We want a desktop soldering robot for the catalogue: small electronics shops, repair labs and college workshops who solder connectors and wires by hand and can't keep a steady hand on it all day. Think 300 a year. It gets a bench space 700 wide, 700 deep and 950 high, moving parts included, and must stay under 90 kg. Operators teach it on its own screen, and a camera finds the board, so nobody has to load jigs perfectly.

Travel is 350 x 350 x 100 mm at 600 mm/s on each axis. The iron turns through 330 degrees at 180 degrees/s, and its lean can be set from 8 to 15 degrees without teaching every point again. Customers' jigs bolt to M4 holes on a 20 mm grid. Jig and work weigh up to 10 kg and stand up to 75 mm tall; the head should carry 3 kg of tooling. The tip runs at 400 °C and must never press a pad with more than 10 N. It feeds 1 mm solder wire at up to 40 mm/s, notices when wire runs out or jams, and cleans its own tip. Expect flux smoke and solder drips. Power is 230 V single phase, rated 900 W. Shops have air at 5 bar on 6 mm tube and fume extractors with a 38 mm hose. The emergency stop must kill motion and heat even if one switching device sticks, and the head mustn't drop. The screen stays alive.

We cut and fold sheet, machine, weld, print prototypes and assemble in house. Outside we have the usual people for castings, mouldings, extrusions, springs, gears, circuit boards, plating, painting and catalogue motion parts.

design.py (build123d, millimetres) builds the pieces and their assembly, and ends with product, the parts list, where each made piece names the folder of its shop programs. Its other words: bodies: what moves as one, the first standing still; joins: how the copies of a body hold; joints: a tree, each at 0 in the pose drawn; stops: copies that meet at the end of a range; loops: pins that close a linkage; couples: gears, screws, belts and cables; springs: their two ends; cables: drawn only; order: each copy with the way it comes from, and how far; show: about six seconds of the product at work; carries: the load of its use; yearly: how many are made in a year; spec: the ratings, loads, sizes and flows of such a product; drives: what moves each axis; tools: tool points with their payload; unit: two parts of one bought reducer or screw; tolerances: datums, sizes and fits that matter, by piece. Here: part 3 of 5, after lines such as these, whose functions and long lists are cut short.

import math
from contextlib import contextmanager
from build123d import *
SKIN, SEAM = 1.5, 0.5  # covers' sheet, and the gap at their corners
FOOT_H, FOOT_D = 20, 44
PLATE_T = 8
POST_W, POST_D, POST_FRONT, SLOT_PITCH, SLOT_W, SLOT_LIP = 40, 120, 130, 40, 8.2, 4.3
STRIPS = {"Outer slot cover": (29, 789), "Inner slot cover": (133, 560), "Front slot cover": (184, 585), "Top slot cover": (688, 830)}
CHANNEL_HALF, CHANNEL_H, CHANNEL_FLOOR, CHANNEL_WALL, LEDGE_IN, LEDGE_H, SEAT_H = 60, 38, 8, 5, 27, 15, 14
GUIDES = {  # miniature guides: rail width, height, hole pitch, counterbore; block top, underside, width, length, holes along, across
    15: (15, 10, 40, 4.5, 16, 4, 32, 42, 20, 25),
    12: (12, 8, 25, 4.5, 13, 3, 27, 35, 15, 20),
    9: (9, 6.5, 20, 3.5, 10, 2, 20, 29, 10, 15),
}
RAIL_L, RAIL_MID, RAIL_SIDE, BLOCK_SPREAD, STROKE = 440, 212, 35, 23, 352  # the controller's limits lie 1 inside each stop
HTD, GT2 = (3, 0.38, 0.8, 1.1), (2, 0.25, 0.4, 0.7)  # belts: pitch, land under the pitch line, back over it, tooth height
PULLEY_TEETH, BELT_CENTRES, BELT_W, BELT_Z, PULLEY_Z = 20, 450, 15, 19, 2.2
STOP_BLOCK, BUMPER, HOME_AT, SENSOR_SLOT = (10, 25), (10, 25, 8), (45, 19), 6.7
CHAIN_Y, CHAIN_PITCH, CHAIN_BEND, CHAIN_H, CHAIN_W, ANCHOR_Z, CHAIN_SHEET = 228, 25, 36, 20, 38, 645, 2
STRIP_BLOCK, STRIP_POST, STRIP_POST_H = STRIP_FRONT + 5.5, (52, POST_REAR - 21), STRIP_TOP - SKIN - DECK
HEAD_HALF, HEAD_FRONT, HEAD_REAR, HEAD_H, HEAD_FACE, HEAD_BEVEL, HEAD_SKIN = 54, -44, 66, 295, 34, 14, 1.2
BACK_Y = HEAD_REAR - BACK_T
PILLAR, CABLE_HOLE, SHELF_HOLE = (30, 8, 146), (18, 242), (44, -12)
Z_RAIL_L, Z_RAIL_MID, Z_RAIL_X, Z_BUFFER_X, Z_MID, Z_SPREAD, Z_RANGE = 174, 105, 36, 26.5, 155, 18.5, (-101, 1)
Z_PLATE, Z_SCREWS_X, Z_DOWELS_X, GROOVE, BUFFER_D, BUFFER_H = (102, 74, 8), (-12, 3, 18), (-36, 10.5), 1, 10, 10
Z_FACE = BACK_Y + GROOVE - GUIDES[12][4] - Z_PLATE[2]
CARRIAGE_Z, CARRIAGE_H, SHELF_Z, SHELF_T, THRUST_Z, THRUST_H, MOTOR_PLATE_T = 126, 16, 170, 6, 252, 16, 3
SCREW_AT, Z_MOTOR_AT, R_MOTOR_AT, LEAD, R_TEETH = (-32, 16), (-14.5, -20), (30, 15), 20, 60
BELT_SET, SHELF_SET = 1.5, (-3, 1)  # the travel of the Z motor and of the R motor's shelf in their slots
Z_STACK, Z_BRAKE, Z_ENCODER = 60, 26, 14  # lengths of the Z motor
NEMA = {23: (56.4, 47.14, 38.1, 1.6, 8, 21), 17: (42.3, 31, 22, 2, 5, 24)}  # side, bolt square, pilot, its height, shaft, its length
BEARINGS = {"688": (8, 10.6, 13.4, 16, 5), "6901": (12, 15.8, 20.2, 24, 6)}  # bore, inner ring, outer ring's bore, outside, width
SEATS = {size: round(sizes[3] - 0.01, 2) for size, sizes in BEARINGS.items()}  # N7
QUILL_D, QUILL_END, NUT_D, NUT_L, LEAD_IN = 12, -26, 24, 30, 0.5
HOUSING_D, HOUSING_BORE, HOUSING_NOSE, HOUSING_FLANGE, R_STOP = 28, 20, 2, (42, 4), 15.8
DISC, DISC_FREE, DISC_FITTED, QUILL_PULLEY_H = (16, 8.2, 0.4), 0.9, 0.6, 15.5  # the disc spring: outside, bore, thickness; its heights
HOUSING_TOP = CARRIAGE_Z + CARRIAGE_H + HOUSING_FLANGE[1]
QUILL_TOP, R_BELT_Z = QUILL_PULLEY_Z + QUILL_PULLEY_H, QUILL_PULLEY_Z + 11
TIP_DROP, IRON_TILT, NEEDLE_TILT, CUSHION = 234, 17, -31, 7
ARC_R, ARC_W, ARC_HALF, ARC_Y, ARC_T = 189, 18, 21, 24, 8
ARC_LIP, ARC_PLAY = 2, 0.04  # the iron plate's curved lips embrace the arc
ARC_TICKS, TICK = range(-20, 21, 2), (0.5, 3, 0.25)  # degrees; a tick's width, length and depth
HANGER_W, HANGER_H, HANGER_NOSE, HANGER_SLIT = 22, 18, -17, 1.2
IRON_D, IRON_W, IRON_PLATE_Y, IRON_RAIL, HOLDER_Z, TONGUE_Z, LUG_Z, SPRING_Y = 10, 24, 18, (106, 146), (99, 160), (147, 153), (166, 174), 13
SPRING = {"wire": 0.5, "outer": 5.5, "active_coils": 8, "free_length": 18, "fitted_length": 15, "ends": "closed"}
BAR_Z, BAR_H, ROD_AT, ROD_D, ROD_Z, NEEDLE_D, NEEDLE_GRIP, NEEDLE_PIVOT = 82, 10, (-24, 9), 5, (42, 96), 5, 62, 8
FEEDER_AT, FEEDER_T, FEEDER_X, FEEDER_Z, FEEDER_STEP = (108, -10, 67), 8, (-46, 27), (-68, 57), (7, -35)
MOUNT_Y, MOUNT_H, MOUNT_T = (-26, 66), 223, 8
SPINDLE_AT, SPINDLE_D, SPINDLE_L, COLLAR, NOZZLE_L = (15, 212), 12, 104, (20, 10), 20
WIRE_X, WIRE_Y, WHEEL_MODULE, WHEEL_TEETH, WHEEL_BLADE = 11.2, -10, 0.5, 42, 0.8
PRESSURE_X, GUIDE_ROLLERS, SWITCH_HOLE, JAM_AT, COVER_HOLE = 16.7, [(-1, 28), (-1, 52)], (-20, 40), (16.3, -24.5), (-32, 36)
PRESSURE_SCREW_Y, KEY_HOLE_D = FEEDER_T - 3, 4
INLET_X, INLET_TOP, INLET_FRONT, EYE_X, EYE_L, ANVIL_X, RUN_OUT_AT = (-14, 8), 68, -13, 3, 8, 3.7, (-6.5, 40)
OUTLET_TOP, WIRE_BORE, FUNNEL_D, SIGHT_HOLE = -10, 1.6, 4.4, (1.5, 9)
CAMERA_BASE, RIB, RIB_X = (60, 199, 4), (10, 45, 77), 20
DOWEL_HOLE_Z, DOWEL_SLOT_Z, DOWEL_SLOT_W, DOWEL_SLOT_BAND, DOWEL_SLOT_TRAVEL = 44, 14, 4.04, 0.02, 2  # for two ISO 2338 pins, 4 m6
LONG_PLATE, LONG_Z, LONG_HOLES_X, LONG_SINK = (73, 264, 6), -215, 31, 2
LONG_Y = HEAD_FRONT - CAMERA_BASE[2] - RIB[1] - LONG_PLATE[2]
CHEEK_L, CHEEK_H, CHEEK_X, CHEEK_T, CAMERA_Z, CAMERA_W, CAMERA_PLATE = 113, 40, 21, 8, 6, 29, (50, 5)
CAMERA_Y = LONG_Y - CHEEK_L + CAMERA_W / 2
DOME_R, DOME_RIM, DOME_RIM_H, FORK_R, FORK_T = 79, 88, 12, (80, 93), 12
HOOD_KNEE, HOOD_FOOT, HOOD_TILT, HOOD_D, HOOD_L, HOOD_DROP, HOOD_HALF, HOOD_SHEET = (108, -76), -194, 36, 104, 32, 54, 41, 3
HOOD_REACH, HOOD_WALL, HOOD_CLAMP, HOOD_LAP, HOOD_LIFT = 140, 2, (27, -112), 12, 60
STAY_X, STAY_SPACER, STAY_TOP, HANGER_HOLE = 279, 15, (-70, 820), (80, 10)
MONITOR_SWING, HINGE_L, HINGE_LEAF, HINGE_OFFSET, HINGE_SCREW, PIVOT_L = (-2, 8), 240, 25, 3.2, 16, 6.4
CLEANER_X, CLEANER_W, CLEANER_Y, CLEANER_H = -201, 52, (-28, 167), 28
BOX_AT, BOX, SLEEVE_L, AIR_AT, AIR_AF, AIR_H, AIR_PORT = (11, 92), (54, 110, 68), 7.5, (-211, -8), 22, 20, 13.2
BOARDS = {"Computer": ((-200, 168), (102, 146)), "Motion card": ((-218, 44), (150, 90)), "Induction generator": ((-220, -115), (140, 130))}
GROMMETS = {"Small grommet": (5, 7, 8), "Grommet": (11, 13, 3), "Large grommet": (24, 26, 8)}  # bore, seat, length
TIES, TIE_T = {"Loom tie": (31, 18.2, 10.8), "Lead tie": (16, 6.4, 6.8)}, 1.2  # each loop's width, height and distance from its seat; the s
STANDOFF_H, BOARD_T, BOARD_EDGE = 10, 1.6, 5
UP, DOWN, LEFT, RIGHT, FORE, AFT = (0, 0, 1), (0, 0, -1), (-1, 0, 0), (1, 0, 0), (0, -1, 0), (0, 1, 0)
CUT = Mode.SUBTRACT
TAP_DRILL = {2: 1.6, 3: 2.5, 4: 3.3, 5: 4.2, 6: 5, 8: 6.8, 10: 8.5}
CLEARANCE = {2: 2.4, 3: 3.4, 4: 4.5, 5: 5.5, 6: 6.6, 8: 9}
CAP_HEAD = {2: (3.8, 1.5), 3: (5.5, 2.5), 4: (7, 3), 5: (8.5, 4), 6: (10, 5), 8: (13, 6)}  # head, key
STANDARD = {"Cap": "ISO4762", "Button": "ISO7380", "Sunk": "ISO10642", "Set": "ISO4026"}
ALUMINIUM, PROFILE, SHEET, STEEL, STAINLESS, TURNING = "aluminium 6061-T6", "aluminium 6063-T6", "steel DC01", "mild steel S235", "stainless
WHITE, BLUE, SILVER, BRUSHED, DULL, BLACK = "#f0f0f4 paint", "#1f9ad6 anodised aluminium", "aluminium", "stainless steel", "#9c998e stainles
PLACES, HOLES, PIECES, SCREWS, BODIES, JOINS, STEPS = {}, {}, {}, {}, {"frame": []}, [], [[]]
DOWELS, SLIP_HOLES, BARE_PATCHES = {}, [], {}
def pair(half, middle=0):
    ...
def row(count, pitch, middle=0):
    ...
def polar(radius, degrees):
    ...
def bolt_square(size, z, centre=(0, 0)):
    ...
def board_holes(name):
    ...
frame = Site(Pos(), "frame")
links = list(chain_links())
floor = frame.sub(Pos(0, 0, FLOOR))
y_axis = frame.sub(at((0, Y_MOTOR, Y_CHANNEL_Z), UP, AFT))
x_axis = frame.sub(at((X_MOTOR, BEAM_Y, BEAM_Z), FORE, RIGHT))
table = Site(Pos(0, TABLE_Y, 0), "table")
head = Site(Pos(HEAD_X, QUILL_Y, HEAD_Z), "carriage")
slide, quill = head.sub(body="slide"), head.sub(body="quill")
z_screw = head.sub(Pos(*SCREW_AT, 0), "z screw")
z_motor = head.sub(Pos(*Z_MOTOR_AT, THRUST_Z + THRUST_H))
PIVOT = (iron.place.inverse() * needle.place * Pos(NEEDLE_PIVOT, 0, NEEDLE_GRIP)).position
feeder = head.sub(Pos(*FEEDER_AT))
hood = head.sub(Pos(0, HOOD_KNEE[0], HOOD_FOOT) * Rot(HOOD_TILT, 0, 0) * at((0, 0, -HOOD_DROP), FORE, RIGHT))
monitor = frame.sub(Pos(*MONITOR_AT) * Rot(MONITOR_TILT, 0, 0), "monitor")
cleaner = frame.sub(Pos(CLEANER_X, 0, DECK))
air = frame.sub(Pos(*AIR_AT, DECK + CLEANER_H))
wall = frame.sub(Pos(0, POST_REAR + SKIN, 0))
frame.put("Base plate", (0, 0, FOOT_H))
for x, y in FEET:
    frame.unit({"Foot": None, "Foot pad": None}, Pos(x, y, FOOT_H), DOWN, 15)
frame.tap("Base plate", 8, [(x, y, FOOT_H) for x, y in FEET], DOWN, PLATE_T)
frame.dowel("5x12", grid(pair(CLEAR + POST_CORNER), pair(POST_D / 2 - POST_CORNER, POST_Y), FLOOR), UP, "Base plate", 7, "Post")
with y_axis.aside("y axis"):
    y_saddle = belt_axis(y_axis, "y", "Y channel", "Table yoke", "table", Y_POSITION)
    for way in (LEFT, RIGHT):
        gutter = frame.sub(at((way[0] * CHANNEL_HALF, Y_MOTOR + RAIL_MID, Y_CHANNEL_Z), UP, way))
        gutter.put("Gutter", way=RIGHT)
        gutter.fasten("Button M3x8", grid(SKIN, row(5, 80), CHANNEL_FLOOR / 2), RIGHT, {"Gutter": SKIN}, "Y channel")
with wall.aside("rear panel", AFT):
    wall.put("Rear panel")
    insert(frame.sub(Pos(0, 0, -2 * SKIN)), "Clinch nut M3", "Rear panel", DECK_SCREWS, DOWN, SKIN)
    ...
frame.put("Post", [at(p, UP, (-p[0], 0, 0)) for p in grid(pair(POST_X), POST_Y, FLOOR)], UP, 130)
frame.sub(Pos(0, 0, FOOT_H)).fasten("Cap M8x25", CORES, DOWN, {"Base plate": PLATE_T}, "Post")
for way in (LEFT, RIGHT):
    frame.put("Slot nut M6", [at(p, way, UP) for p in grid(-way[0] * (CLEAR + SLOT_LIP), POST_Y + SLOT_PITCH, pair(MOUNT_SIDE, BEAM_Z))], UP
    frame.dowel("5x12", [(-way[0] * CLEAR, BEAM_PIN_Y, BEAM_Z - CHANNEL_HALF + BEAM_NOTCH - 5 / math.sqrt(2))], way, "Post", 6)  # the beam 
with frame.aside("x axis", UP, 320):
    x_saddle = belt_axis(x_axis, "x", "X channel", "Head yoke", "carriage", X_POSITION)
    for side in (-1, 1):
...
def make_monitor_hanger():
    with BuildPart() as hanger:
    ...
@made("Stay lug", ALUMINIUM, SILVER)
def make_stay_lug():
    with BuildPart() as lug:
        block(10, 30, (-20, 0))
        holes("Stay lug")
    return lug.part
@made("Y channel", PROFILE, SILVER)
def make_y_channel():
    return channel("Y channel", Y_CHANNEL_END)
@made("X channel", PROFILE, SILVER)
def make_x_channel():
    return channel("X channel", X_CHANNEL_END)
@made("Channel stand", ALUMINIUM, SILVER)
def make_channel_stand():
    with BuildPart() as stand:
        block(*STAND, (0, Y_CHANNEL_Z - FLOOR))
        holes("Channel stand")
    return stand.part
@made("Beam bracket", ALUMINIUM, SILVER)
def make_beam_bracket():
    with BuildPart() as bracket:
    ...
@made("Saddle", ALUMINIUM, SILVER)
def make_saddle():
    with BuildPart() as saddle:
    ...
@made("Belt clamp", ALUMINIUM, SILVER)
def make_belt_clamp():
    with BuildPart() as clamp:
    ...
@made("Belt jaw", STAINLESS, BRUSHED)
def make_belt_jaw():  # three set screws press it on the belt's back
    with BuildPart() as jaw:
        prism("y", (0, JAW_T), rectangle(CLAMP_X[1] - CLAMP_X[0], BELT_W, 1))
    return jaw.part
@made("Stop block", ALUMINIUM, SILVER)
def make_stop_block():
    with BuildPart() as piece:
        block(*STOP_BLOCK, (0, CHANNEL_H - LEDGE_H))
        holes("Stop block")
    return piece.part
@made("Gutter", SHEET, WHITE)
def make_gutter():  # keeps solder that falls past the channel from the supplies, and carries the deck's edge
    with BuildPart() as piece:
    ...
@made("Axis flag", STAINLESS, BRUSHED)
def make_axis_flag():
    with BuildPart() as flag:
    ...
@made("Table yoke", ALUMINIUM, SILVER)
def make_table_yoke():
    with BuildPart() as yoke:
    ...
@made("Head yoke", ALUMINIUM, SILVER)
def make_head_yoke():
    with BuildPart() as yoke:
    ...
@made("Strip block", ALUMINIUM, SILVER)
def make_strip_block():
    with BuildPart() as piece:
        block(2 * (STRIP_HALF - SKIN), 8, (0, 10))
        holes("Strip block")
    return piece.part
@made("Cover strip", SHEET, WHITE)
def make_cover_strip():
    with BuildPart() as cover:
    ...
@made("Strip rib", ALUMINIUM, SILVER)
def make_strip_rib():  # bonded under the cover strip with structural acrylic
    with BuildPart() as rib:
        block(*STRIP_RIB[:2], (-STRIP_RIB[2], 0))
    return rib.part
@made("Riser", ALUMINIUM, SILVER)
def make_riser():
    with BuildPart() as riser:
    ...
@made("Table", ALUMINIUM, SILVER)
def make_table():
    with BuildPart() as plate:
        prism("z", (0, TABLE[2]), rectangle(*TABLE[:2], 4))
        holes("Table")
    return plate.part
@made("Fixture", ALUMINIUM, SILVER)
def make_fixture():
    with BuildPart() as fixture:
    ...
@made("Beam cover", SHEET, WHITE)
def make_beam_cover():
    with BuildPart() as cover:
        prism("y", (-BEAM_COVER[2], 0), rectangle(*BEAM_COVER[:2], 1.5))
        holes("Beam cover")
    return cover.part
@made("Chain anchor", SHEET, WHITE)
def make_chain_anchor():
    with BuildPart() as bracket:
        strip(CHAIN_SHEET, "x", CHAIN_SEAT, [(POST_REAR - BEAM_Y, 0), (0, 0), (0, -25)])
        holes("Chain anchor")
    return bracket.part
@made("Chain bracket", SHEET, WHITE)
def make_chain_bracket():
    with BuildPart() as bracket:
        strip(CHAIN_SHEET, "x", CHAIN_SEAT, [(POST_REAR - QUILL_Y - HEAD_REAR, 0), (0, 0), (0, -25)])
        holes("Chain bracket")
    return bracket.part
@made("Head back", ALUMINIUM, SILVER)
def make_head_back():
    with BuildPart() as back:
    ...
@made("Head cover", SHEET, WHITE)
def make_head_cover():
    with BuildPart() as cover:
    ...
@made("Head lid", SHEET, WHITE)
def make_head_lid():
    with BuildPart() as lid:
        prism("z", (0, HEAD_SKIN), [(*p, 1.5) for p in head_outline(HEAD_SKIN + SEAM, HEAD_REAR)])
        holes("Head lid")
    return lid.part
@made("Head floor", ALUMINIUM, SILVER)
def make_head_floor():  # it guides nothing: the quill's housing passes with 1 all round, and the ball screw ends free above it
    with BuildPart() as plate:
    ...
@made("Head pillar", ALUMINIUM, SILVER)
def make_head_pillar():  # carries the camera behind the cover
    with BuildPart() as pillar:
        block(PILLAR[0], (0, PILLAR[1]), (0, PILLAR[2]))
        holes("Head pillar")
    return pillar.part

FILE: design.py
@made("Z plate", ALUMINIUM, SILVER)
def make_z_plate():
    with BuildPart() as plate:
        prism("y", (0, Z_PLATE[2]), rectangle(*Z_PLATE[:2], 2))
        block(Z_PLATE[0], (0, GROOVE), (SHELF_Z - Z_MID, SHELF_Z + SHELF_T + 0.1 - Z_MID), CUT)  # guides the R motor's shelf
        slots("y", (0, Z_PLATE[2]), CLEARANCE[3], SHELF_SET[1] - SHELF_SET[0], [(x + sum(SHELF_SET) / 2, z - Z_MID) for x, _, z in SHELF_SCREWS])
        holes("Z plate")
    return plate.part


@made("Z flag", STAINLESS, BRUSHED)
def make_z_flag():
    with BuildPart() as flag:
        blade = BACK_Y - SENSOR_SLOT - Z_FACE + 0.5
        strip(1, "x", pair(10), [(-1, 0), (blade, 0), (blade, 13)])
        holes("Z flag")
    return flag.part


@made("Z carriage", ALUMINIUM, SILVER)
def make_z_carriage():
    with BuildPart() as carriage:
        prism("z", (0, CARRIAGE_H), [(-50, Z_FACE), (-50, -2, 4), (-14, -21, 8), (26, -21, 8), (26, Z_FACE)])
        bore("z", (0, CARRIAGE_H), HOUSING_D)
        bore("z", (0, CARRIAGE_H), NUT_D, [SCREW_AT])
        lead_in(HOUSING_D, (0, 0, CARRIAGE_H))
        lead_in(NUT_D, (*SCREW_AT, 0), DOWN)
        holes("Z carriage")
    return carriage.part


HOUSING = [(HOUSING_D - 1, HOUSING_NOSE), (HOUSING_D - 0.03, HOUSING_NOSE + LEAD_IN), (HOUSING_D - 0.03, CARRIAGE_Z + CARRIAGE_H), (HOUSING_FLANGE[0], CARRIAGE_Z + CARRIAGE_H), (HOUSING_FLANGE[0], HOUSING_TOP)]


@made("Quill housing", ALUMINIUM, SILVER)
def make_quill_housing():
    with BuildPart() as housing:
        width, seat = BEARINGS["6901"][4], SEATS["6901"]
        shaft(HOUSING)
        bore("z", (HOUSING_NOSE, HOUSING_TOP), HOUSING_BORE)
        for z, way in ((HOUSING_NOSE, DOWN), (HOUSING_TOP, UP)):
            bore("z", (z, z - way[2] * width), seat)
            lead_in(seat, (0, 0, z), way)
        holes("Quill housing")
    return housing.part


def motor_slots(span, centre, driven):
    """A NEMA 17 seat that slides away from the driven pulley, to tension the belt."""
    turn = math.degrees(math.atan2(centre[1] - driven[1], centre[0] - driven[0]))
    slots("z", span, NEMA[17][2] + 0.3, BELT_SET, [centre], turn)
    slots("z", span, CLEARANCE[3], BELT_SET, bolt_square(17, 0, centre), turn)


@made("R motor shelf", ALUMINIUM, SILVER)
def make_r_motor_shelf():
    with BuildPart() as shelf:
        back, side = Z_FACE + GROOVE, PILLAR[0] / 2 + 2.5
        prism("z", (0, SHELF_T), [(-13, back), (-13, 22, 2), (9, 22, 6), (9, -16, 4), (side, -28, 6), (side, -40, 3), (32, -40, 3), (51, -24, 3), (51, back)])
        bore("z", (0, SHELF_T), NEMA[17][2] + 0.1, [R_MOTOR_AT])  # NEMA 17 pilot
        holes("R motor shelf")
    return shelf.part


@made("R flag", STAINLESS, BRUSHED)
def make_r_flag():  # a half disc, so that homing never winds the leads up; it also holds the pulley down on the disc spring
    with BuildPart() as flag:
        rounds("z", (0, SKIN), 52)
        block(52, (-26, 0), (0, SKIN), CUT)
        rounds("z", (0, SKIN), 20)
        holes("R flag")
    return flag.part


@made("Thrust block", ALUMINIUM, SILVER)
def make_thrust_block():
    with BuildPart() as piece:
        (shoulder, _, width), seat = BEARINGS["688"][2:], SEATS["688"]
        prism("z", (0, THRUST_H), mirrored([(18, -13, 3), (18, BACK_Y - SCREW_AT[1])]))
        bore("z", (THRUST_H - 2 * width, THRUST_H), seat)
        bore("z", (0, THRUST_H), shoulder)
        lead_in(seat, (0, 0, THRUST_H))
        holes("Thrust block")
    return piece.part


@made("Z motor plate", STEEL, "zinc steel")
def make_z_motor_plate():  # also the cap of the thrust bearings
    with BuildPart() as plate:
        span, screw = (0, MOTOR_PLATE_T), Vector(SCREW_AT) - Vector(Z_MOTOR_AT)
        left, right = pair(18, screw.X)
        prism("z", span, [(*p, 3) for p in ((-21, -21), (21, -21), (21, 22), (right, 42), (right, 64), (left, 64), (left, 22), (-21, 8))])
        motor_slots(span, (0, 0), (screw.X, screw.Y))
        bore("z", span, BEARINGS["688"][2], [screw])
        holes("Z motor plate")
    return plate.part


QUILL_SHOULDER, QUILL_COLLAR, QUILL_SEAT, QUILL_FLAT, TOOL_FLAT = HOUSING_TOP - 0.3, QUILL_END + HANGER_H, HOUSING_NOSE + BEARINGS["6901"][4], 3.5, 5
QUILL = [(QUILL_D - 1, QUILL_END), (QUILL_D - 0.03, QUILL_END + 0.5), (QUILL_D - 0.03, QUILL_COLLAR), (15, QUILL_COLLAR), (15, HOUSING_NOSE), (QUILL_D + 0.01, HOUSING_NOSE), (QUILL_D + 0.01, QUILL_SEAT),
         (QUILL_D - 0.01, QUILL_SEAT + 1), (QUILL_D - 0.01, QUILL_SHOULDER - 0.5), (QUILL_D - 1, QUILL_SHOULDER), (7.98, QUILL_SHOULDER), (7.98, QUILL_TOP - 0.4), (7.2, QUILL_TOP)]


def shaft(profile):
    """A solid round piece from (diameter, z)."""
    turned([(0, profile[0][1]), *[(d / 2, z) for d, z in profile], (0, profile[-1][1])])


@made("Quill", "alloy steel 42CrMo4", "nickel")
def make_quill():
    with BuildPart() as piece:
        shaft(QUILL)
        block(QUILL_D, (-QUILL_D, -QUILL_FLAT), (QUILL_SHOULDER + 1, QUILL_TOP), CUT)
        block((TOOL_FLAT, QUILL_D), QUILL_D, (QUILL_END, QUILL_COLLAR - 4), CUT)
        holes("Quill")
    return piece.part


# ---------------------------------------------------------------- Made pieces: iron

@made("Arc hanger", ALUMINIUM, SILVER)
def make_arc_hanger():
    with BuildPart() as hanger:
        low = ARC_R - ARC_W / 2 - TIP_DROP - QUILL_END
        prism("x", pair(HANGER_W / 2), [(HANGER_NOSE, 0), (ARC_Y - 9, 0, 6), (ARC_Y - 9, low), (ARC_Y, low), (ARC_Y, HANGER_H, 10), (HANGER_NOSE, HANGER_H)])
        bore("z", (0, HANGER_H), QUILL_D)
        block(HANGER_SLIT, (HANGER_NOSE, 0), (0, HANGER_H), CUT)
        holes("Arc hanger")
    return hanger.part


@made("Arc", ALUMINIUM, SILVER)
def make_arc():
    with BuildPart() as arc:
        rim = ARC_R + ARC_W / 2
        with BuildSketch(across("y", (0, ARC_T))):
            Circle(rim)
            Circle(rim - ARC_W, mode=CUT)
            Polygon((0, 0), polar(2 * rim, 90 - ARC_HALF), polar(2 * rim, 90 + ARC_HALF), align=None, mode=Mode.INTERSECT)
            for start in (90 - ARC_HALF + 2, 95):
                SlotArc(Edge.make_circle(ARC_R, start_angle=start, end_angle=start + ARC_HALF - 7), 5.5, mode=CUT)
        extrude(amount=ARC_T)
        width, length, depth = TICK
        with BuildSketch(*[Plane(Rot(0, a, 0) * Pos(0, 0, rim - length)) for a in ARC_TICKS]):
            Polygon((-width / 2, 0), (width / 2, 0), (0, depth), align=None)
        extrude(amount=length + 1, mode=CUT)
        holes("Arc")
    return arc.part


@made("Iron plate", ALUMINIUM, SILVER)
def make_iron_plate():
    with BuildPart() as plate:
        low = IRON_RAIL[0] - 6
        block(IRON_W, (IRON_PLATE_Y, ARC_Y + ARC_LIP), (low, ARC_R + ARC_W / 2 + 3))
        with BuildSketch(across("y", (ARC_Y, ARC_Y + ARC_LIP))):  # the track keeps the tip at the arc's centre at every tilt
            Circle(ARC_R + ARC_W / 2 + ARC_PLAY)
            Circle(ARC_R - ARC_W / 2, mode=CUT)
        extrude(amount=ARC_LIP, mode=CUT)
        for lug in ((low, IRON_RAIL[0]), LUG_Z):
            block(IRON_W, (SPRING_Y - 4.5, IRON_PLATE_Y), lug)
        holes("Iron plate")
    return plate.part


@made("Iron holder", ALUMINIUM, SILVER)
def make_iron_holder():
    with BuildPart() as holder:
        back = IRON_PLATE_Y - GUIDES[9][4]
        block(IRON_W, (-9.5, back), HOLDER_Z)
        block(IRON_W, (back, IRON_PLATE_Y - 0.8), TONGUE_Z)
        bore("z", HOLDER_Z, IRON_D)
        bore("z", (LUG_Z[0] - SPRING["fitted_length"], TONGUE_Z[1]), 6, [(0, SPRING_Y)])
        holes("Iron holder")
    return holder.part


@made("Cushion spring", "spring steel", "steel")
def make_cushion_spring():
    with BuildPart() as spring:
        stepped((SPRING["outer"], 0, SPRING["fitted_length"]), hole=SPRING["outer"] - 2 * SPRING["wire"])
    return spring.part


@made("Needle bar", ALUMINIUM, SILVER)
def make_needle_bar():
    with BuildPart() as bar:
        prism("z", (0, BAR_H), rectangle((ROD_AT[0] - 7, 11), (-9.5, ROD_AT[1] + 6), 2))
        bore("z", (0, BAR_H), IRON_D)
        bore("z", (0, BAR_H), ROD_D, [ROD_AT])
        holes("Needle bar")
    return bar.part


ROD = [(ROD_D - 1, 0), (ROD_D, 0.5), (ROD_D, ROD_Z[1] - ROD_Z[0] - 0.5), (ROD_D - 1, ROD_Z[1] - ROD_Z[0])]


@made("Needle rod", TURNING, BRUSHED)
def make_needle_rod():
    with BuildPart() as rod:
        shaft(ROD)
    return rod.part


@made("Needle link", ALUMINIUM, SILVER)
def make_needle_link():
    with BuildPart() as link:
        prism("y", (4 - ROD_AT[1], 6.5), rectangle((round(PIVOT.X - ROD_AT[0]) - 5, 6), 10, 2))
        bore("z", pair(5), ROD_D)
        holes("Needle link")
    return link.part


@made("Needle clamp", ALUMINIUM, SILVER)
def make_needle_clamp():
    with BuildPart() as clamp:
        prism("y", pair(4), rectangle((-6.5, NEEDLE_PIVOT + 5), 10, 1.5))
        bore("z", pair(5), NEEDLE_D)
        holes("Needle clamp")
    return clamp.part


@made("Hood bracket", STAINLESS, "#5c5e58 stainless steel")
def make_hood_bracket():
    with BuildPart() as bracket:
        y, knee, w = HOOD_KNEE[0] + HOOD_SHEET, HOOD_KNEE[1], HOOD_HALF
        folded(HOOD_SHEET, mirrored([(w, HEAD_REAR, -4), (w, HEAD_REAR, 24)]), mirrored([(w, HEAD_REAR, -4), (w, HOOD_REACH, -4)]), mirrored([(w, HOOD_REACH, -4), (w, y, knee)]),
               mirrored([(w, y, knee), (w, y, HOOD_CLAMP[1] - HOOD_LAP)]))
        slant = Vector(0, y - HOOD_REACH, knee + 4)
        with BuildSketch(Plane(Vector(0, HOOD_REACH, -4) + slant * 0.34, x_dir=RIGHT, z_dir=slant.cross(Vector(RIGHT)))):
            with Locations(*spots(row(3, 27), 0)):
                SlotCenterToCenter(28, 5.5, rotation=90)
        extrude(amount=2 * HOOD_SHEET, both=True, mode=CUT)
        holes("Hood bracket")
    return bracket.part


@made("Hood carrier", STAINLESS, "#5c5e58 stainless steel")
def make_hood_carrier():
    with BuildPart() as carrier:
        y, w, tongue, (x, z) = HOOD_KNEE[0], HOOD_HALF, 34, HOOD_CLAMP
        reach, fall = polar(HOOD_DROP + tongue, HOOD_TILT - 90)
        folded(HOOD_SHEET, mirrored([(tongue, y, HOOD_FOOT), (tongue, y, HOOD_FOOT + 6), (w, y, HOOD_FOOT + 6), (w, y, z + HOOD_LAP)]), mirrored([(tongue, y, HOOD_FOOT), (tongue, y + reach, HOOD_FOOT + fall)]))
        slots("y", (y, y + HOOD_SHEET), CLEARANCE[4], HOOD_LIFT, spots(pair(x), z - HOOD_LIFT / 2), 90)
        with Locations(head.place.inverse() * hood.place):
            Cylinder(20, 4 * HOOD_SHEET, mode=CUT)
            with Locations(*HOOD_SCREWS):
                Cylinder(CLEARANCE[4] / 2, 4 * HOOD_SHEET, mode=CUT)
    return carrier.part


HOOD_OUTSIDE = [(18.6, -24), (19, 0, 0.8), (33.9, 0, 1.5), (34, 6, 1), (HOOD_D / 2 - 0.1, HOOD_L - 3), (HOOD_D / 2, HOOD_L)]  # spigot for 38 mm hose
HOOD_INSIDE = [(16.5, -24), (17, HOOD_WALL, 2), (31.9, HOOD_WALL, 1), (32, 6.6, 2), (HOOD_D / 2 - 2.1, HOOD_L - 2.4), (HOOD_D / 2 - 2, HOOD_L)]


@made("Fume hood", "PA6-GF30 V0", BLACK)
def make_fume_hood():
    with BuildPart() as funnel:
        turned(HOOD_OUTSIDE + HOOD_INSIDE[::-1])
        holes("Fume hood")
    return funnel.part


# ---------------------------------------------------------------- Made pieces: feeder

@made("Feeder mount", ALUMINIUM, SILVER)
def make_feeder_mount():
    with BuildPart() as mount:
        prism("x", (0, MOUNT_T), rectangle(MOUNT_Y, (-1, MOUNT_H), 1.5))
        holes("Feeder mount")
    return mount.part


@made("Feeder plate", ALUMINIUM, SILVER)
def make_feeder_plate():
    with BuildPart() as plate:
        (left, right), (low, top), (x, z) = FEEDER_X, FEEDER_Z, FEEDER_STEP
        prism("y", (0, FEEDER_T), [(left, low), (x, low, 2), (x, z, 3.2), (right, z, 2), (right, top, 2), (left, top)])
        bore("y", (0, FEEDER_T), 12)
        prism("y", (0, SEAM), [(left, -20), (x - 1, -20, 4.2), (x - 1, z + 1), (right, z + 1), (right, low), (left, low)], CUT)  # the apron stands back
        bore("y", (FEEDER_T - 2.5, FEEDER_T), NEMA[17][2] + 0.1)  # NEMA 17 pilot
        prism("y", (FEEDER_T - 5, FEEDER_T), rectangle((12, 23), 8.2, 1.6), CUT)  # the pressure roller's slide
        slots("y", (0, FEEDER_T), 3.4, 2, [(PRESSURE_X + 0.5, 0)])
        holes("Feeder plate")
    return plate.part


@made("Roller slide", "brass C360", "brass")
def make_roller_slide():
    with BuildPart() as nut:
        block(7, (0, 5), 8)
        holes("Roller slide")
    return nut.part


WHEEL_TIP, WHEEL_ROOT, WHEEL_Z = WHEEL_MODULE * (WHEEL_TEETH + 2), WHEEL_MODULE * (WHEEL_TEETH - 2.5), pair(WHEEL_BLADE / 2, -WIRE_Y - 1)
WHEEL = [(18.7, 0), (19.5, 0.4), (19.5, WHEEL_Z[0]), (WHEEL_TIP, WHEEL_Z[0]), (WHEEL_TIP, WHEEL_Z[1]), (19.5, WHEEL_Z[1]), (19.5, 12), (18.5, 12.5), (11, 12.5), (11, 16.5), (10, 17)]


@made("Feed wheel", "tool steel O1", "steel")
def make_feed_wheel():
    with BuildPart() as piece:
        shaft(WHEEL)
        pitch, flank = WHEEL_MODULE * WHEEL_TEETH / 2, math.tan(math.radians(22))
        gap = [(r, math.pi * WHEEL_MODULE / 4 + (r - pitch) * flank) for r in (WHEEL_TIP / 2 + 0.1, WHEEL_ROOT / 2)]
        with BuildSketch(Plane.XY.offset(WHEEL_Z[0])):
            with PolarLocations(0, WHEEL_TEETH, 180 / WHEEL_TEETH):
                Polygon(*gap, *[(r, -w) for r, w in gap[::-1]], align=None)
        extrude(amount=WHEEL_BLADE, mode=CUT)
        bore("z", (0, WHEEL[-1][1]), NEMA[17][4])
        holes("Feed wheel")
    return piece.part


def wire_way(x, span):
    """A bore for the solder wire under a funnel of 60 degrees."""
    bore("z", span, WIRE_BORE, [(x, WIRE_Y)])
    with Locations((x, WIRE_Y, span[1])):
        Cone(WIRE_BORE / 2, FUNNEL_D / 2, (FUNNEL_D - WIRE_BORE) / 2 * math.sqrt(3), align=(Align.CENTER, Align.CENTER, Align.MAX), mode=CUT)


@made("Inlet guide", ALUMINIUM, SILVER)
def make_inlet_guide():  # its eye and its anvil hold the wire on the two rollers and against the run-out feeler
    with BuildPart() as piece:
        z, eye = RUN_OUT_AT[1], (INLET_TOP - EYE_L, INLET_TOP)
        block(INLET_X, (WIRE_Y + 2.5, 0), (22, INLET_TOP))
        for boss in (pair(5, z), eye):
            block(INLET_X, (INLET_FRONT, 0), boss)
        block((ANVIL_X - 2.3, ANVIL_X), (INLET_FRONT, WIRE_Y + 1), pair(5, z), CUT)
        block(INLET_X, (-5.8, 0), pair(3.5, z), CUT)  # room for the run-out switch
        prism("y", (INLET_FRONT, 0), rectangle((ANVIL_X - 3.4, ANVIL_X), pair(3.4, z), 1.6), CUT)
        wire_way(EYE_X, eye)
        holes("Inlet guide")
    return piece.part


@made("Outlet guide", ALUMINIUM, SILVER)
def make_outlet_guide():
    with BuildPart() as piece:
        span = (FEEDER_STEP[1], OUTLET_TOP)
        block((FEEDER_STEP[0], FEEDER_X[1]), (-15, 0), span)
        block((JAM_AT[0] - 4.6, JAM_AT[0] + 3.25), (-5.8, 0), span, CUT)  # room for the jam switch
        block(pair(2.1, JAM_AT[0]), (-8.2, 0), span, CUT)
        holes("Outlet guide")
        wire_way(WIRE_X, span)
    return piece.part


NOZZLE = [(3.8, -7), (5, -6.4), (5, -1.5), (3.8, -1.5), (3.8, 0), (8, 0), (8, NOZZLE_L - 0.3), (7.4, NOZZLE_L)]
NOZZLE_BORE = 2


@made("Outlet nozzle", TURNING, BRUSHED, threads=[thread(5, -7, -1.5, True)])
def make_outlet_nozzle():
    with BuildPart() as nozzle:
        shaft(NOZZLE)
        holes("Outlet nozzle")
        bore("z", (NOZZLE[0][1], NOZZLE_L), NOZZLE_BORE)
        bore("x", (0, NOZZLE_L), SIGHT_HOLE[0], [(0, SIGHT_HOLE[1])])
    return nozzle.part


@made("Feeder cover", STAINLESS, BRUSHED)
def make_feeder_cover():
    with BuildPart() as cover:
        left, right, low, top, front, back = FEEDER_X[0] + 0.5, FEEDER_X[1] + 1, -24, FEEDER_Z[1], FEEDER_T + SEAM, 52
        side = [(right, y, z) for y, z in ((back, low), (back, top), (front, top), (front, top - 5), (0, top - 5), (0, low + 9), (front, low + 9), (front, low))]
        folded(1, [(left, back, low), (left, back, top), (right, back, top), (right, back, low)], *[[(*p, z) for p in rectangle((left, right), (front, back))] for z in (low, top)], side)
        bore("x", (FEEDER_X[1], right), KEY_HOLE_D, [(PRESSURE_SCREW_Y, 0)])  # the pressure screw is set through it
        holes("Feeder cover")
    return cover.part


SPINDLE = [(15.2, 0), (16, 0.4), (16, 10), (SPINDLE_D, 10), (SPINDLE_D, SPINDLE_L - 1), (SPINDLE_D - 2, SPINDLE_L)]


@made("Spool spindle", ALUMINIUM, SILVER)
def make_spool_spindle():
    with BuildPart() as spindle:
        shaft(SPINDLE)
        holes("Spool spindle")
    return spindle.part


# ---------------------------------------------------------------- Made pieces: camera mount

@made("Camera base", ALUMINIUM, SILVER)
def make_camera_base():
    with BuildPart() as plate:
        width, height, t = CAMERA_BASE
        prism("y", (-t, 0), rectangle(width, (0, height), 4))
        slots("y", (-t, 0), DOWEL_SLOT_W, DOWEL_SLOT_TRAVEL, [(0, DOWEL_SLOT_Z)], 90)  # in line with both dowels
        chamfer(plate.faces().sort_by(Axis.Y)[-1].inner_wires()[0].edges(), LEAD_IN)
        bore("y", (-t, 0), CLEARANCE[4], spots(pair(10), (129, 139)))
        holes("Camera base")
    return plate.part


@made("Camera rib", ALUMINIUM, SILVER)
def make_camera_rib():
    with BuildPart() as rib:
        block(RIB[0], (-RIB[1], 0), (0, RIB[2]))
        holes("Camera rib")
    return rib.part


@made("Long plate", ALUMINIUM, SILVER)
def make_long_plate():
    with BuildPart() as plate:
        width, height, t = LONG_PLATE
        prism("y", (0, t), rectangle(width, (0, height), 3))
        for depth, size in ((t, CLEARANCE[3]), (LONG_SINK, 6)):
            slots("y", (0, depth), size, 13, spots(pair(RIB_X), [height - 11 - 20.5 * k for k in range(5)]), 90)
        holes("Long plate")
    return plate.part


@made("Camera cheek", ALUMINIUM, SILVER)
def make_camera_cheek():
    with BuildPart() as cheek:
        block(CHEEK_T, (-CHEEK_L, 0), CHEEK_H)
        block((0, 15), (-6, 0), CHEEK_H)
        slots("y", (-6, 0), CLEARANCE[4], 26, [(LONG_HOLES_X - CHEEK_X, 0)], 90)
        holes("Camera cheek")
    return cheek.part


@made("Camera plate", ALUMINIUM, SILVER)
def make_camera_plate():
    with BuildPart() as plate:
        width, t = CAMERA_PLATE
        block(width, (-t, 0), CHEEK_H)
        bore("y", (-t, 0), CLEARANCE[3], [(-10, 16), (10, 16), (0, -7)])
        holes("Camera plate")
    return plate.part


@made("Dome fork", ALUMINIUM, SILVER)
def make_dome_fork():
    with BuildPart() as fork:
        inner, outer = FORK_R
        with BuildSketch() as outline:
            Circle(outer)
            Rectangle(LONG_PLATE[0], LONG_Y - CAMERA_Y, align=(Align.CENTER, Align.MIN))
            Circle(inner, mode=CUT)
            with Locations((0, -12)):
                Rectangle(2 * outer, outer, align=(Align.CENTER, Align.MAX), mode=CUT)
            fillet(outline.vertices().group_by(Axis.Y)[-2], 8)
            fillet(outline.vertices().group_by(Axis.Y)[0], 3)
        extrude(amount=FORK_T)
        holes("Dome fork")
    return fork.part


# ---------------------------------------------------------------- Made pieces: tip cleaner and motion card

@made("Cleaner base", STAINLESS, DULL)
def make_cleaner_base():
    with BuildPart() as base:
        front, rear = CLEANER_Y
        strip(SKIN, "x", pair(CLEANER_W / 2), [(rear - 15, 0), (rear, 0), (rear, CLEANER_H), (front, CLEANER_H), (front, 0), (front + 15, 0)])
        slots("z", (CLEANER_H - SKIN, CLEANER_H), 7, 44, [(7, front + 33)], 90)
        holes("Cleaner base")
    return base.part


@made("Cleaner box", STAINLESS, DULL)
def make_cleaner_box():
    with BuildPart() as box:
        plan, height = rectangle(*BOX[:2])[::-1], BOX[2]
        folded(SKIN, [(*p, 0) for p in plan], *[[(*plan[k - 1], 0), (*plan[k], 0), (*plan[k], height), (*plan[k - 1], height)] for k in (1, 3, 0, 2)])
        slots("y", (-BOX[1] / 2, SKIN - BOX[1] / 2), 42, 26, [(0, height)], 90)
        block((BOX[0] / 2 - SKIN, BOX[0] / 2), BOX[1], (height - 12, height), CUT)  # room for the punch under the lid's skirt
        holes("Cleaner box")
    return box.part


@made("Cleaner lid", STAINLESS, DULL)
def make_cleaner_lid():
    with BuildPart() as lid:
        half = BOX[0] / 2 + 1
        strip(1, "y", pair(BOX[1] / 2), mirrored([(half, -22), (half, 2)]))
        prism("z", (1, 2), mirrored([(20, -BOX[1] / 2), (20, 10, 8)]), CUT)
        holes("Cleaner lid")
    return lid.part


@made("Air block", ALUMINIUM, SILVER)
def make_air_block():
    with BuildPart() as piece:
        prism("z", (0, AIR_H), [polar(AIR_AF / math.sqrt(3), a) for a in range(0, 360, 60)])
        holes("Air block")
        bore("y", (0, AIR_AF / 2), TAP_DRILL[5], [(0, AIR_PORT)])
    return piece.part


@made("Motion card", "FR4", "green plastic")
def make_motion_card():
    with BuildPart() as card:
        block(*BOARDS["Motion card"][1], (0, BOARD_T))
        bore("z", (0, BOARD_T), 3.2, board_holes("Motion card"))
    return card.part

# ---------------------------------------------------------------- Bought pieces: fasteners

def make_screw(name):
    kind, d, length = SCREWS[name]
    with BuildPart() as screw:
        head_d, key = CAP_HEAD[d]
        tip = [(0, -length), (0.38 * d, -length), (d / 2, 0.12 * d - length)]
        if kind == "Cap":
            top = d
            turned(tip + [(d / 2, 0), (head_d / 2, 0), (head_d / 2, 0.9 * d), (0.45 * head_d, d), (0, d)])
        elif kind == "Button":
            top, key = 0.55 * d, d / 2 + 0.5
            turned(tip + [(d / 2, 0), (0.95 * d, 0), (0.95 * d, 0.08 * d), (0.86 * d, 0.22 * d), (0.65 * d, 0.42 * d), (0.42 * d, top), (0, top)])
        elif kind == "Sunk":
            top, key = 0, d / 2 + 0.5
            turned(tip + [(d / 2, -0.62 * d), (1.12 * d, 0), (0, 0)])
        else:
            top, key = 0, d / 2
            turned(tip + [(d / 2, 0), (0, 0)])
        hexagon(key, (top - 0.45 * d, top), CUT)
    return screw.part


PIECES |= {name: {"bought": f"{STANDARD[kind]} M{d}x{length}", "finish": BRUSHED} for name, (kind, d, length) in SCREWS.items()}
PIECES |= {f"{name} M{d}": {"bought": f"{standard} M{d}"} for name, standard, sizes in (("Lock nut", "ISO10511", (4, 5)), ("Washer", "ISO7089", (5,)), ("Clinch nut", "CLINCH", (3, 4))) for d in sizes}
PIECES |= {f"{use} bearing {ring}": {"bought": f"BEARING {size}"} for use, size in (("Quill", "6901"), ("Screw", "688")) for ring in ("inner", "outer")}
PIECES |= {name: {"bought": f"ISO2338 {d}x{length}"} for name, (d, length) in DOWELS.items()}


def ring(*steps, hole=0):
    with BuildPart() as piece:
        stepped(*steps, hole=hole)
    return piece.part


def make_dowel(name):
    d, length = DOWELS[name]
    with BuildPart() as pin:
        rounds("z", (0, length), d)
        chamfer(pin.edges().filter_by(GeomType.CIRCLE), d / 10)
    return pin.part


def hex_nut(flats, span, d, collar=0):
    with BuildPart() as nut:
        hexagon(flats, span)
        bore("z", span, d)
        if collar:
            turned([(d / 2, span[1]), (0.47 * flats, span[1]), (0.4 * flats, span[1] + collar), (d / 2, span[1] + collar)])
    return nut.part


def make_lock_nut_m4():
    return hex_nut(7, (0, 3.2), 4, 1.8)


def make_lock_nut_m5():
    return hex_nut(8, (0, 4.7), 5, 1.5)


@bought("Thick washer", "hardened washer 4.3 x 10 x 2", "steel", "zinc steel", 1)
def make_thick_washer():
    return ring((10, 0, 2), hole=4.3)


def make_washer_m5():
    return ring((10, 0, 1), hole=5.3)


def make_clinch_nut_m3():  # the hardened grade, which also clinches in stainless sheet
    return ring((4.2, -0.9, 0), (6.3, 0, 1.5), hole=3)


def make_clinch_nut_m4():
    return ring((5.4, -0.9, 0), (7.9, 0, 2), hole=4)


def bearing_ring(size, outer):
    hole, outside = BEARINGS[size][2 * outer : 2 * outer + 2]
    with BuildPart() as piece:
        stepped((outside, 0, BEARINGS[size][4]), hole=BEARINGS[size][1] + 0.1 if outer else hole)
        if outer:  # the shields lie a little below the rings' faces
            bore("z", (0, 0.3), hole)
            bore("z", (BEARINGS[size][4] - 0.3, BEARINGS[size][4]), hole)
        chamfer(piece.edges().filter_by(GeomType.CIRCLE).group_by(SortBy.RADIUS)[-outer], 0.25)
        with Locations((0, 0, BEARINGS[size][4] / 2)):
            Torus(BEARINGS[size][1] / 2 + 0.7, 1 if outer else 1.05, mode=Mode.ADD if outer else CUT)
    return piece.part


def make_quill_bearing_outer():
    return bearing_ring("6901", True)


def make_quill_bearing_inner():
    return bearing_ring("6901", False)


def make_screw_bearing_outer():
    return bearing_ring("688", True)


def make_screw_bearing_inner():
    return bearing_ring("688", False)


def slot_nut(d):
    with BuildPart() as nut:
        prism("x", pair(8), mirrored([(4, -6), (7, -2.5), (7, 0), (3.9, 0), (3.9, 2)]))
        bore("z", (-6, 2), d)
    return nut.part


@bought("Slot nut M6", "sliding slot nut with spring ball, slot 8, M6", "steel", "zinc steel", 9, threads=[thread(6, 2, -6)])
def make_slot_nut_m6():
    return slot_nut(6)


@bought("Slot nut M4", "sliding slot nut with spring ball, slot 8, M4", "steel", "zinc steel", 10, threads=[thread(4, 2, -6)])
def make_slot_nut_m4():
    return slot_nut(4)


@bought("Standoff", "hexagon standoff M3 x 10, male and female", "brass", "brass", 2, threads=[thread(3, 0, -6, True), thread(3, STANDOFF_H, 4)])
def make_standoff():
    with BuildPart() as standoff:
        hexagon(5.5, (0, STANDOFF_H))
        rounds("z", (-6, 0), 3)
        bore("z", (4, STANDOFF_H), 3)
    return standoff.part


@bought("Strip post", "hexagon spacer M3 x 20, female at both ends", "brass", "nickel", 3, threads=[thread(3, 0, 8), thread(3, STRIP_POST_H, STRIP_POST_H - 8)])
def make_strip_post():
    return hex_nut(5.5, (0, STRIP_POST_H), 3)


@bought("Board stop", "spacer sleeve 4.2 x 5.5 x 5", "steel", BRUSHED, 0.4)
def make_board_stop():
    return ring((5.5, 0, 5), hole=4.2)


@bought("Spacer sleeve", "spacer sleeve 3.2 x 5 x 7.5", "steel", BRUSHED, 0.7)
def make_spacer_sleeve():
    return ring((5, 0, SLEEVE_L), hole=3.2)


@bought("Toothed washer", "toothed lock washer DIN 6798 A 4.3", "spring steel", "zinc steel", 0.2)
def make_toothed_washer():
    return ring((8, 0, 0.5), hole=4.3)


def grommet(name):
    clear, seat, length = GROMMETS[name]
    return ring((seat + 0.2, -length, 0), (seat + 2, 0, 1), hole=clear)


PIECES |= {name: {"bought": f"rubber grommet {clear} x {seat} x {length}", "material": "rubber", "finish": "black rubber", "grams": seat // 7} for name, (clear, seat, length) in GROMMETS.items()}


@bought("Tie mount", "cable tie mount 14 x 9, for M4", "PA6", "white plastic", 0.4)
def make_tie_mount():
    with BuildPart() as mount:
        prism("z", (0, 5), rectangle(14, 9, 1))
        block(8.2, 9, (2, 5), CUT)
        block(14, 5, (2, 3.6), CUT)
        holes("Tie mount")
    return mount.part


def cable_tie(name):
    """The eye lies on z = 0; the loop, drawn tight round its bundle, lies beside it along x."""
    with BuildPart() as tie:
        (width, height, stand), span = TIES[name], (8, 15.6)
        prism("z", (0, TIE_T), rectangle((-6, span[1]), 12, 3))
        block(span, 6, (0, stand))
        prism("x", span, rectangle(width + 2 * TIE_T, (stand - TIE_T, stand + height + TIE_T), 4))
        prism("x", span, rectangle(width, (stand, stand + height), 4 - TIE_T), CUT)
        holes(name)
    return tie.part


@bought("Loom tie", "screw-mount tie, 7.6 wide, 6.6 eye, for bundles to 45", "PA6", "white plastic", 2)
def make_loom_tie():
    return cable_tie("Loom tie")


@bought("Lead tie", "screw-mount tie, 7.6 wide, 6.6 eye, for bundles to 20", "PA6", "white plastic", 1)
def make_lead_tie():
    return cable_tie("Lead tie")


@bought("Stay spacer", "spacer sleeve 4.3 x 8 x 15", "steel", BRUSHED, 4)
def make_stay_spacer():
    return ring((8, 0, STAY_SPACER), hole=4.3)


@bought("Pivot sleeve", "spacer sleeve 4.1 x 6 x 6.4", "steel", BRUSHED, 0.8)
def make_pivot_sleeve():
    return ring((6, 0, PIVOT_L), hole=4.1)


@bought("Harness clip", "self-adhesive cable clip 28 x 20, for bundles to 14", "PA6", "white plastic", 2)
def make_harness_clip():
    with BuildPart() as piece:
        prism("z", (0, 2), rectangle(28, 20, 2))
        rounds("x", pair(5), 17, [(0, 9.5)])
        bore("x", pair(5), 14, [(0, 9.5)])
    return piece.part


FOOT = "machine foot 44 x 20 with rubber pad and M8 stud"


@bought("Foot", FOOT, "aluminium", SILVER, 65, threads=[thread(8, 0, PLATE_T, True)])
def make_foot():
    return ring((FOOT_D, -14, -10), (FOOT_D - 1.5, -10, -9), (FOOT_D, -9, -5), (FOOT_D - 1.5, -5, -4), (FOOT_D, -4, 0), (8, 0, PLATE_T))


@bought("Foot pad", FOOT, "rubber", "black rubber", 12)
def make_foot_pad():
    with BuildPart() as pad:
        rounds("z", (-FOOT_H, -14), FOOT_D + 1)
        fillet(pad.edges().sort_by(Axis.Z)[0], 2)
    return pad.part


@bought("Buffer", "stop pin M5 with rubber sleeve 10 x 10", "steel and rubber", "black rubber", 4, threads=[thread(5, 0, -6, True)])
def make_buffer():
    return ring((5, -6, 0), (BUFFER_D, 0, BUFFER_H))


@bought("Bumper", "self-adhesive bumper pad 25 x 8 x 10, 70 Shore A", "rubber", "black rubber", 2.5)
def make_bumper():
    with BuildPart() as pad:
        block(*BUMPER[:2], (0, BUMPER[2]))
    return pad.part


def slot_cover(name):
    with BuildPart() as cover:
        half = [(0.6, 5), (0, 5.5), (0, 4.05), (-SLOT_LIP, 4.05), (-SLOT_LIP, 4.5), (-6, 3.6), (-6, 3.2), (-0.4, 3.2)]
        prism("z", (0, STRIPS[name][1] - STRIPS[name][0]), half + [(x, -y) for x, y in half[::-1]])
    return cover.part


PIECES |= {name: {"bought": f"cover strip for slot 8, {top - low} long", "material": "PP", "finish": "#e2e2e6 plastic", "grams": (top - low) // 55, "flexible": True} for name, (low, top) in STRIPS.items()}


# ---------------------------------------------------------------- Bought pieces: guides and drives

def rail_section(size, play=0):
    w, h = GUIDES[size][0] / 2 + play, GUIDES[size][1]
    return mirrored([(w, 0), (w, 0.45 * h), (w - 1, 0.62 * h), (w, 0.8 * h), (w, h + play)])


def rail(size, length):
    with BuildPart() as piece:
        prism("x", pair(length / 2), rail_section(size))
        holes(f"Rail {size}")
    return piece.part


def guide_block(size):
    with BuildPart() as piece:
        top, low, width, length = GUIDES[size][4:8]
        block(0.64 * length, width, (low, top))
        block(length, width - 1, (low, top - 0.5))
        prism("x", pair(length / 2), rail_section(size, 0.04), CUT)
        holes(f"Guide block {size}")
    return piece.part


GUIDE_15, GUIDE_12, GUIDE_9 = (f"profile rail and carriage miniature {size}" for size in ("15, 440 long, two carriages, 4.61 kN", "12, 174 long, two carriages, 2.84 kN", "9, 40 long, tapped rail, 1.86 kN"))


@bought("Rail 15", GUIDE_15, "bearing steel", "ground steel", 466)
def make_rail_15():
    return rail(15, RAIL_L)


@bought("Guide block 15", GUIDE_15, "bearing steel", "ground steel", 59)
def make_guide_block_15():
    return guide_block(15)


@bought("Rail 12", GUIDE_12, "bearing steel", "ground steel", 113)
def make_rail_12():
    return rail(12, Z_RAIL_L)


@bought("Guide block 12", GUIDE_12, "bearing steel", "ground steel", 34)
def make_guide_block_12():
    return guide_block(12)


@bought("Rail 9", GUIDE_9, "bearing steel", "ground steel", 15)
def make_rail_9():
    return rail(9, IRON_RAIL[1] - IRON_RAIL[0])


@bought("Guide block 9", GUIDE_9, "bearing steel", "ground steel", 16)
def make_guide_block_9():
    return guide_block(9)


def stepper(name, size, length, brake=0, encoder=0):
    """The flange lies on z = 0; the plug is at +y."""
    with BuildPart() as case:
        side, square, pilot, boss, d, _ = NEMA[size]
        for span, corner in (((-length, 0), 6), ((-5, 0), 4), ((-length, 9 - length), 4)):
            prism("z", span, mirrored([(side / 2 - corner, -side / 2), (side / 2, corner - side / 2), (side / 2, side / 2 - corner), (side / 2 - corner, side / 2)]))
        rounds("z", (0, boss), pilot)
        block(14, (side / 2 - 5, side / 2), (1.5 - length, 7.5 - length), CUT)
        if brake:
            rounds("z", (-length - brake, -length), side - 2)
            rounds("z", (-length - brake - encoder, -length - brake), side - 6)
        if size == 23:
            bore("z", (-5, 0), 5.1, bolt_square(size, 0))
            bore("z", (-length, -5), 12, bolt_square(size, 0))
        bore("z", (5 - length, boss), d + 0.1)
        holes(name)
    return case.part


def stepper_shaft(size, length):
    with BuildPart() as piece:
        d, end = NEMA[size][4:]
        rounds("z", (5.1 - length, end), d - 0.02)
        block((d / 2 - 0.5, d), d, (3, end), CUT)
    return piece.part


AXIS_MOTOR = "NEMA stepper motor 23, 56 x 56, D shaft 8, 1.2 N m, 2.8 A"
SMALL_MOTOR = "NEMA stepper motor 17, 42 x 40, D shaft 5, 0.42 N m, 1.7 A"
Z_MOTOR = "NEMA stepper motor 17, 42 x 60, D shaft 5, 0.72 N m, 3 A, 2 mH, with encoder and 24 V power-off brake 0.5 N m"


@bought("Axis motor", AXIS_MOTOR, "laminated steel", "black paint", 680)
def make_axis_motor():
    return stepper("Axis motor", 23, 56)


@bought("Axis motor shaft", AXIS_MOTOR, "steel", "ground steel", 28)
def make_axis_motor_shaft():
    return stepper_shaft(23, 56)


@bought("Small motor", SMALL_MOTOR, "laminated steel", "black paint", 275)
def make_small_motor():
    return stepper("Small motor", 17, 40)


@bought("Small motor shaft", SMALL_MOTOR, "steel", "ground steel", 9)
def make_small_motor_shaft():
    return stepper_shaft(17, 40)


@bought("Z motor", Z_MOTOR, "laminated steel", "black paint", 720)
def make_z_motor():
    return stepper("Z motor", 17, Z_STACK, Z_BRAKE, Z_ENCODER)


@bought("Z motor shaft", Z_MOTOR, "steel", "ground steel", 10)
def make_z_motor_shaft():
    return stepper_shaft(17, Z_STACK)


def pulley(name, form, teeth, hub, flange, face, top, hole):
    """hub: diameter and length; flange: diameter; face: the teeth's span."""
    with BuildPart() as wheel:
        pitch, land, _, tooth = form
        r = teeth * pitch / (2 * math.pi) - land
        stepped(*[(hub[0], 0, hub[1])] * bool(hub[0]), (flange, hub[1], face[0]), (2 * r, *face), (flange, face[1], top), hole=hole)
        bore("z", face, 0.66 * pitch, [polar(r - tooth - 0.05 + 0.33 * pitch, 360 * (k + 0.5) / teeth) for k in range(teeth)])
        holes(name)
    return wheel.part


@bought("Drive pulley", "timing pulley HTD 3M, 20 teeth, 15 mm belt, bore 8", "aluminium", "brass", 16)
def make_drive_pulley():
    return pulley("Drive pulley", HTD, PULLEY_TEETH, (16, 7.5), 24, pair(BELT_W / 2 + 0.6, BELT_Z - PULLEY_Z), 26, 8)


IDLER = "idler pulley HTD 3M, 20 teeth, 15 mm belt, on two ball bearings, bore 5"


@bought("Idler wheel", IDLER, "aluminium", SILVER, 12)
def make_idler_wheel():
    return pulley("Idler wheel", HTD, PULLEY_TEETH, (0, 1.7), 24, pair(BELT_W / 2 + 0.6, BELT_Z - CHANNEL_FLOOR), 20.3, 9.1)


@bought("Idler hub", IDLER, "bearing steel", "steel", 8)
def make_idler_hub():
    return ring((13, 0, 1.6), (9, 1.6, 21), hole=5.1)


@bought("Small pulley", "timing pulley GT2, 20 teeth, 6 mm belt, bore 5", "aluminium", SILVER, 5)
def make_small_pulley():
    return pulley("Small pulley", GT2, PULLEY_TEETH, (13, 7), 16, (7.5, 14.5), 16, 5)


@bought("Quill pulley", "timing pulley GT2, 60 teeth, 6 mm belt, bore 8, with pin hole", "aluminium", SILVER, 28)
def make_quill_pulley():
    return pulley("Quill pulley", GT2, R_TEETH, (15, 7), 42, (7.5, 14.5), QUILL_PULLEY_H, 8)


def belt(form, width, first, second, centres):
    """An endless toothed belt round a pulley of first teeth at the origin and one of second teeth on +x."""
    pitch, land, back, tooth = form
    r1, r2 = (n * pitch / (2 * math.pi) for n in (first, second))
    lean = math.asin((r1 - r2) / centres)
    run, wrap = centres * math.cos(lean), r2 * (math.pi - 2 * lean)
    length = 2 * run + wrap + r1 * (math.pi + 2 * lean)

    def point(s, out):
        if s < run + wrap:
            x, r, angle, on = centres, r2, math.pi / 2 - lean - max(s - run, 0) / r2, min(s - run, 0)
        else:
            x, r, angle, on = 0, r1, lean - math.pi / 2 - max(s - 2 * run - wrap, 0) / r1, min(s - 2 * run - wrap, 0)
        return (x + (r + out) * math.cos(angle) + on * math.sin(angle), (r + out) * math.sin(angle) - on * math.cos(angle))

    with BuildPart() as loop:
        with BuildSketch():
            with BuildLine():
                for start, arc in ((0, wrap), (run + wrap, length - 2 * run - wrap)):
                    Line(point(start, back), point(start + run, back))
                    ThreePointArc(*[point(start + run + k * arc / 2, back) for k in range(3)])
            make_face()
            count = round(length / pitch)
            flanks = ((-0.28, 0), (-0.1, tooth), (0.1, tooth), (0.28, 0))
            Polygon(*[point((k + 0.5 + u) * length / count, -land - depth) for k in range(count) for u, depth in flanks][::-1], align=None, mode=CUT)
        extrude(amount=width / 2, both=True)
    return loop.part


@bought("Axis belt", "timing belt HTD 3M, 15 wide, endless, 960 long", "rubber", "black rubber", 35, flexible=True)
def make_axis_belt():
    return belt(HTD, BELT_W, PULLEY_TEETH, PULLEY_TEETH, BELT_CENTRES)


@bought("R belt", "timing belt GT2, 6 wide, endless, 152 long", "rubber", "black rubber", 1.2, flexible=True)
def make_r_belt():
    return belt(GT2, 6, R_TEETH, PULLEY_TEETH, math.hypot(*R_MOTOR_AT))


@bought("Z belt", "timing belt GT2, 6 wide, endless, 120 long", "rubber", "black rubber", 1, flexible=True)
def make_z_belt():
    return belt(GT2, 6, PULLEY_TEETH, PULLEY_TEETH, math.dist(SCREW_AT, Z_MOTOR_AT))


BALL_SCREW = f"ball screw and nut 12 x {LEAD}, thread 235 long, one end machined"
SCREW_THREAD, SCREW_NECK = (12, THRUST_Z - 5), THRUST_Z + THRUST_H + 6

@bought("Ball screw", BALL_SCREW, "bearing steel", "bright steel", 215, threads=[thread(8, SCREW_NECK, SCREW_NECK - 7, True, 1)])
def make_ball_screw():  # it hangs from its k5 journal; the free end whirls at three times the working speed
    with BuildPart() as screw:
        seat, end = THRUST_Z + THRUST_H - 2 * BEARINGS["688"][4], SCREW_NECK + 17
        stepped((12, *SCREW_THREAD), (10.5, SCREW_THREAD[1], seat), (8.005, seat, SCREW_NECK - 7), (8, SCREW_NECK - 7, SCREW_NECK), (4.98, SCREW_NECK, end))
        block((2, 3), 5, (SCREW_NECK + 1, end), CUT)
    return screw.part


@bought("Ball nut", BALL_SCREW, "bearing steel", "grey steel", 130)
def make_ball_nut():
    with BuildPart() as nut:
        stepped((40, CARRIAGE_Z - 10, CARRIAGE_Z), (NUT_D - 0.03, CARRIAGE_Z, CARRIAGE_Z + NUT_L), hole=12.06)
        block(30, 40, (0, HEAD_H), Mode.INTERSECT)
        holes("Ball nut")
    return nut.part


@bought("Bearing lock nut", "self-locking bearing nut M8 x 1", "steel", "blackened steel", 2, threads=[thread(8, 0, 6, pitch=1)])
def make_bearing_lock_nut():
    with BuildPart() as nut:
        rounds("z", (0, 3.2), 10.6)
        hexagon(11, (3.2, 6))
        bore("z", (0, 6), 8)
    return nut.part


@bought("Spool collar", "set collar 12 x 20 x 10, M4", "aluminium", SILVER, 5)
def make_spool_collar():
    with BuildPart() as piece:
        rounds("z", (0, COLLAR[1]), COLLAR[0])
        holes("Spool collar")
        bore("z", (0, COLLAR[1]), SPINDLE_D + 0.05)
    return piece.part


@bought("Drag washer", "self-adhesive felt washer 12.5 x 20 x 3", "felt", "grey plastic", 0.2)
def make_drag_washer():  # the collar is set so that it brakes the spool
    return ring((COLLAR[0], -3, 0), hole=SPINDLE_D + 0.5)


@bought("Disc spring", f"disc spring DIN 2093 C, 16 x 8.2 x 0.4, free height {DISC_FREE}", "spring steel", "blackened steel", 0.5, flexible=True)
def make_disc_spring():  # drawn as fitted, where it presses with 140 N
    with BuildPart() as disc:
        outside, hole, t = DISC
        turned([(outside / 2, 0), (outside / 2, t), (hole / 2, DISC_FITTED), (hole / 2, DISC_FITTED - t)])
    return disc.part


DRAG_CHAIN = f"drag chain 16 x 30, pitch {CHAIN_PITCH}, radius 40, with end links"


def chain_link(name, bridged):
    with BuildPart() as link:
        r, w, web = CHAIN_H / 2 - 0.2, CHAIN_W / 2, (CHAIN_H / 2 + 0.2, CHAIN_PITCH - CHAIN_H / 2 - 0.2)
        block((6, CHAIN_PITCH - 6), CHAIN_W - 8.4, (-CHAIN_H / 2, 2 - CHAIN_H / 2))
        block(web, CHAIN_W, CHAIN_H)
        block(web, CHAIN_W - 8, (2 - CHAIN_H / 2, CHAIN_H / 2 - 2 * bridged), CUT)
        for s in (-1, 1):
            for x, reach, span in ((0, web[0], (s * (w - 4), s * (w - 2.1))), (CHAIN_PITCH, web[1], (s * (w - 1.9), s * w))):
                rounds("y", span, 2 * r, [(x, 0)])
                block((x, reach), span, 2 * r)
            rounds("y", (s * (w - 4), s * w), 6)
        bore("y", pair(w), 6.2, [(CHAIN_PITCH, 0)])
        holes(name)
    return link.part


@bought("Chain link", DRAG_CHAIN, "PA6", BLACK, 5)
def make_chain_link():
    return chain_link("Chain link", True)


@bought("Chain end", DRAG_CHAIN, "PA6", BLACK, 5)
def make_chain_end():
    return chain_link("Chain end", False)


ROLLER = "V-groove track roller V623, 3 x 12 x 4"


@bought("Roller", ROLLER, "bearing steel", "steel", 2)
def make_roller():
    with BuildPart() as roller:
        turned([(2.65, -2), (6, -2), (6, -1.3), (4.8, 0), (6, 1.3), (6, 2), (2.65, 2)])
    return roller.part


@bought("Roller hub", ROLLER, "bearing steel", "steel", 0.5)
def make_roller_hub():
    return ring((5.2, -2.5, 2.5), hole=3.05)
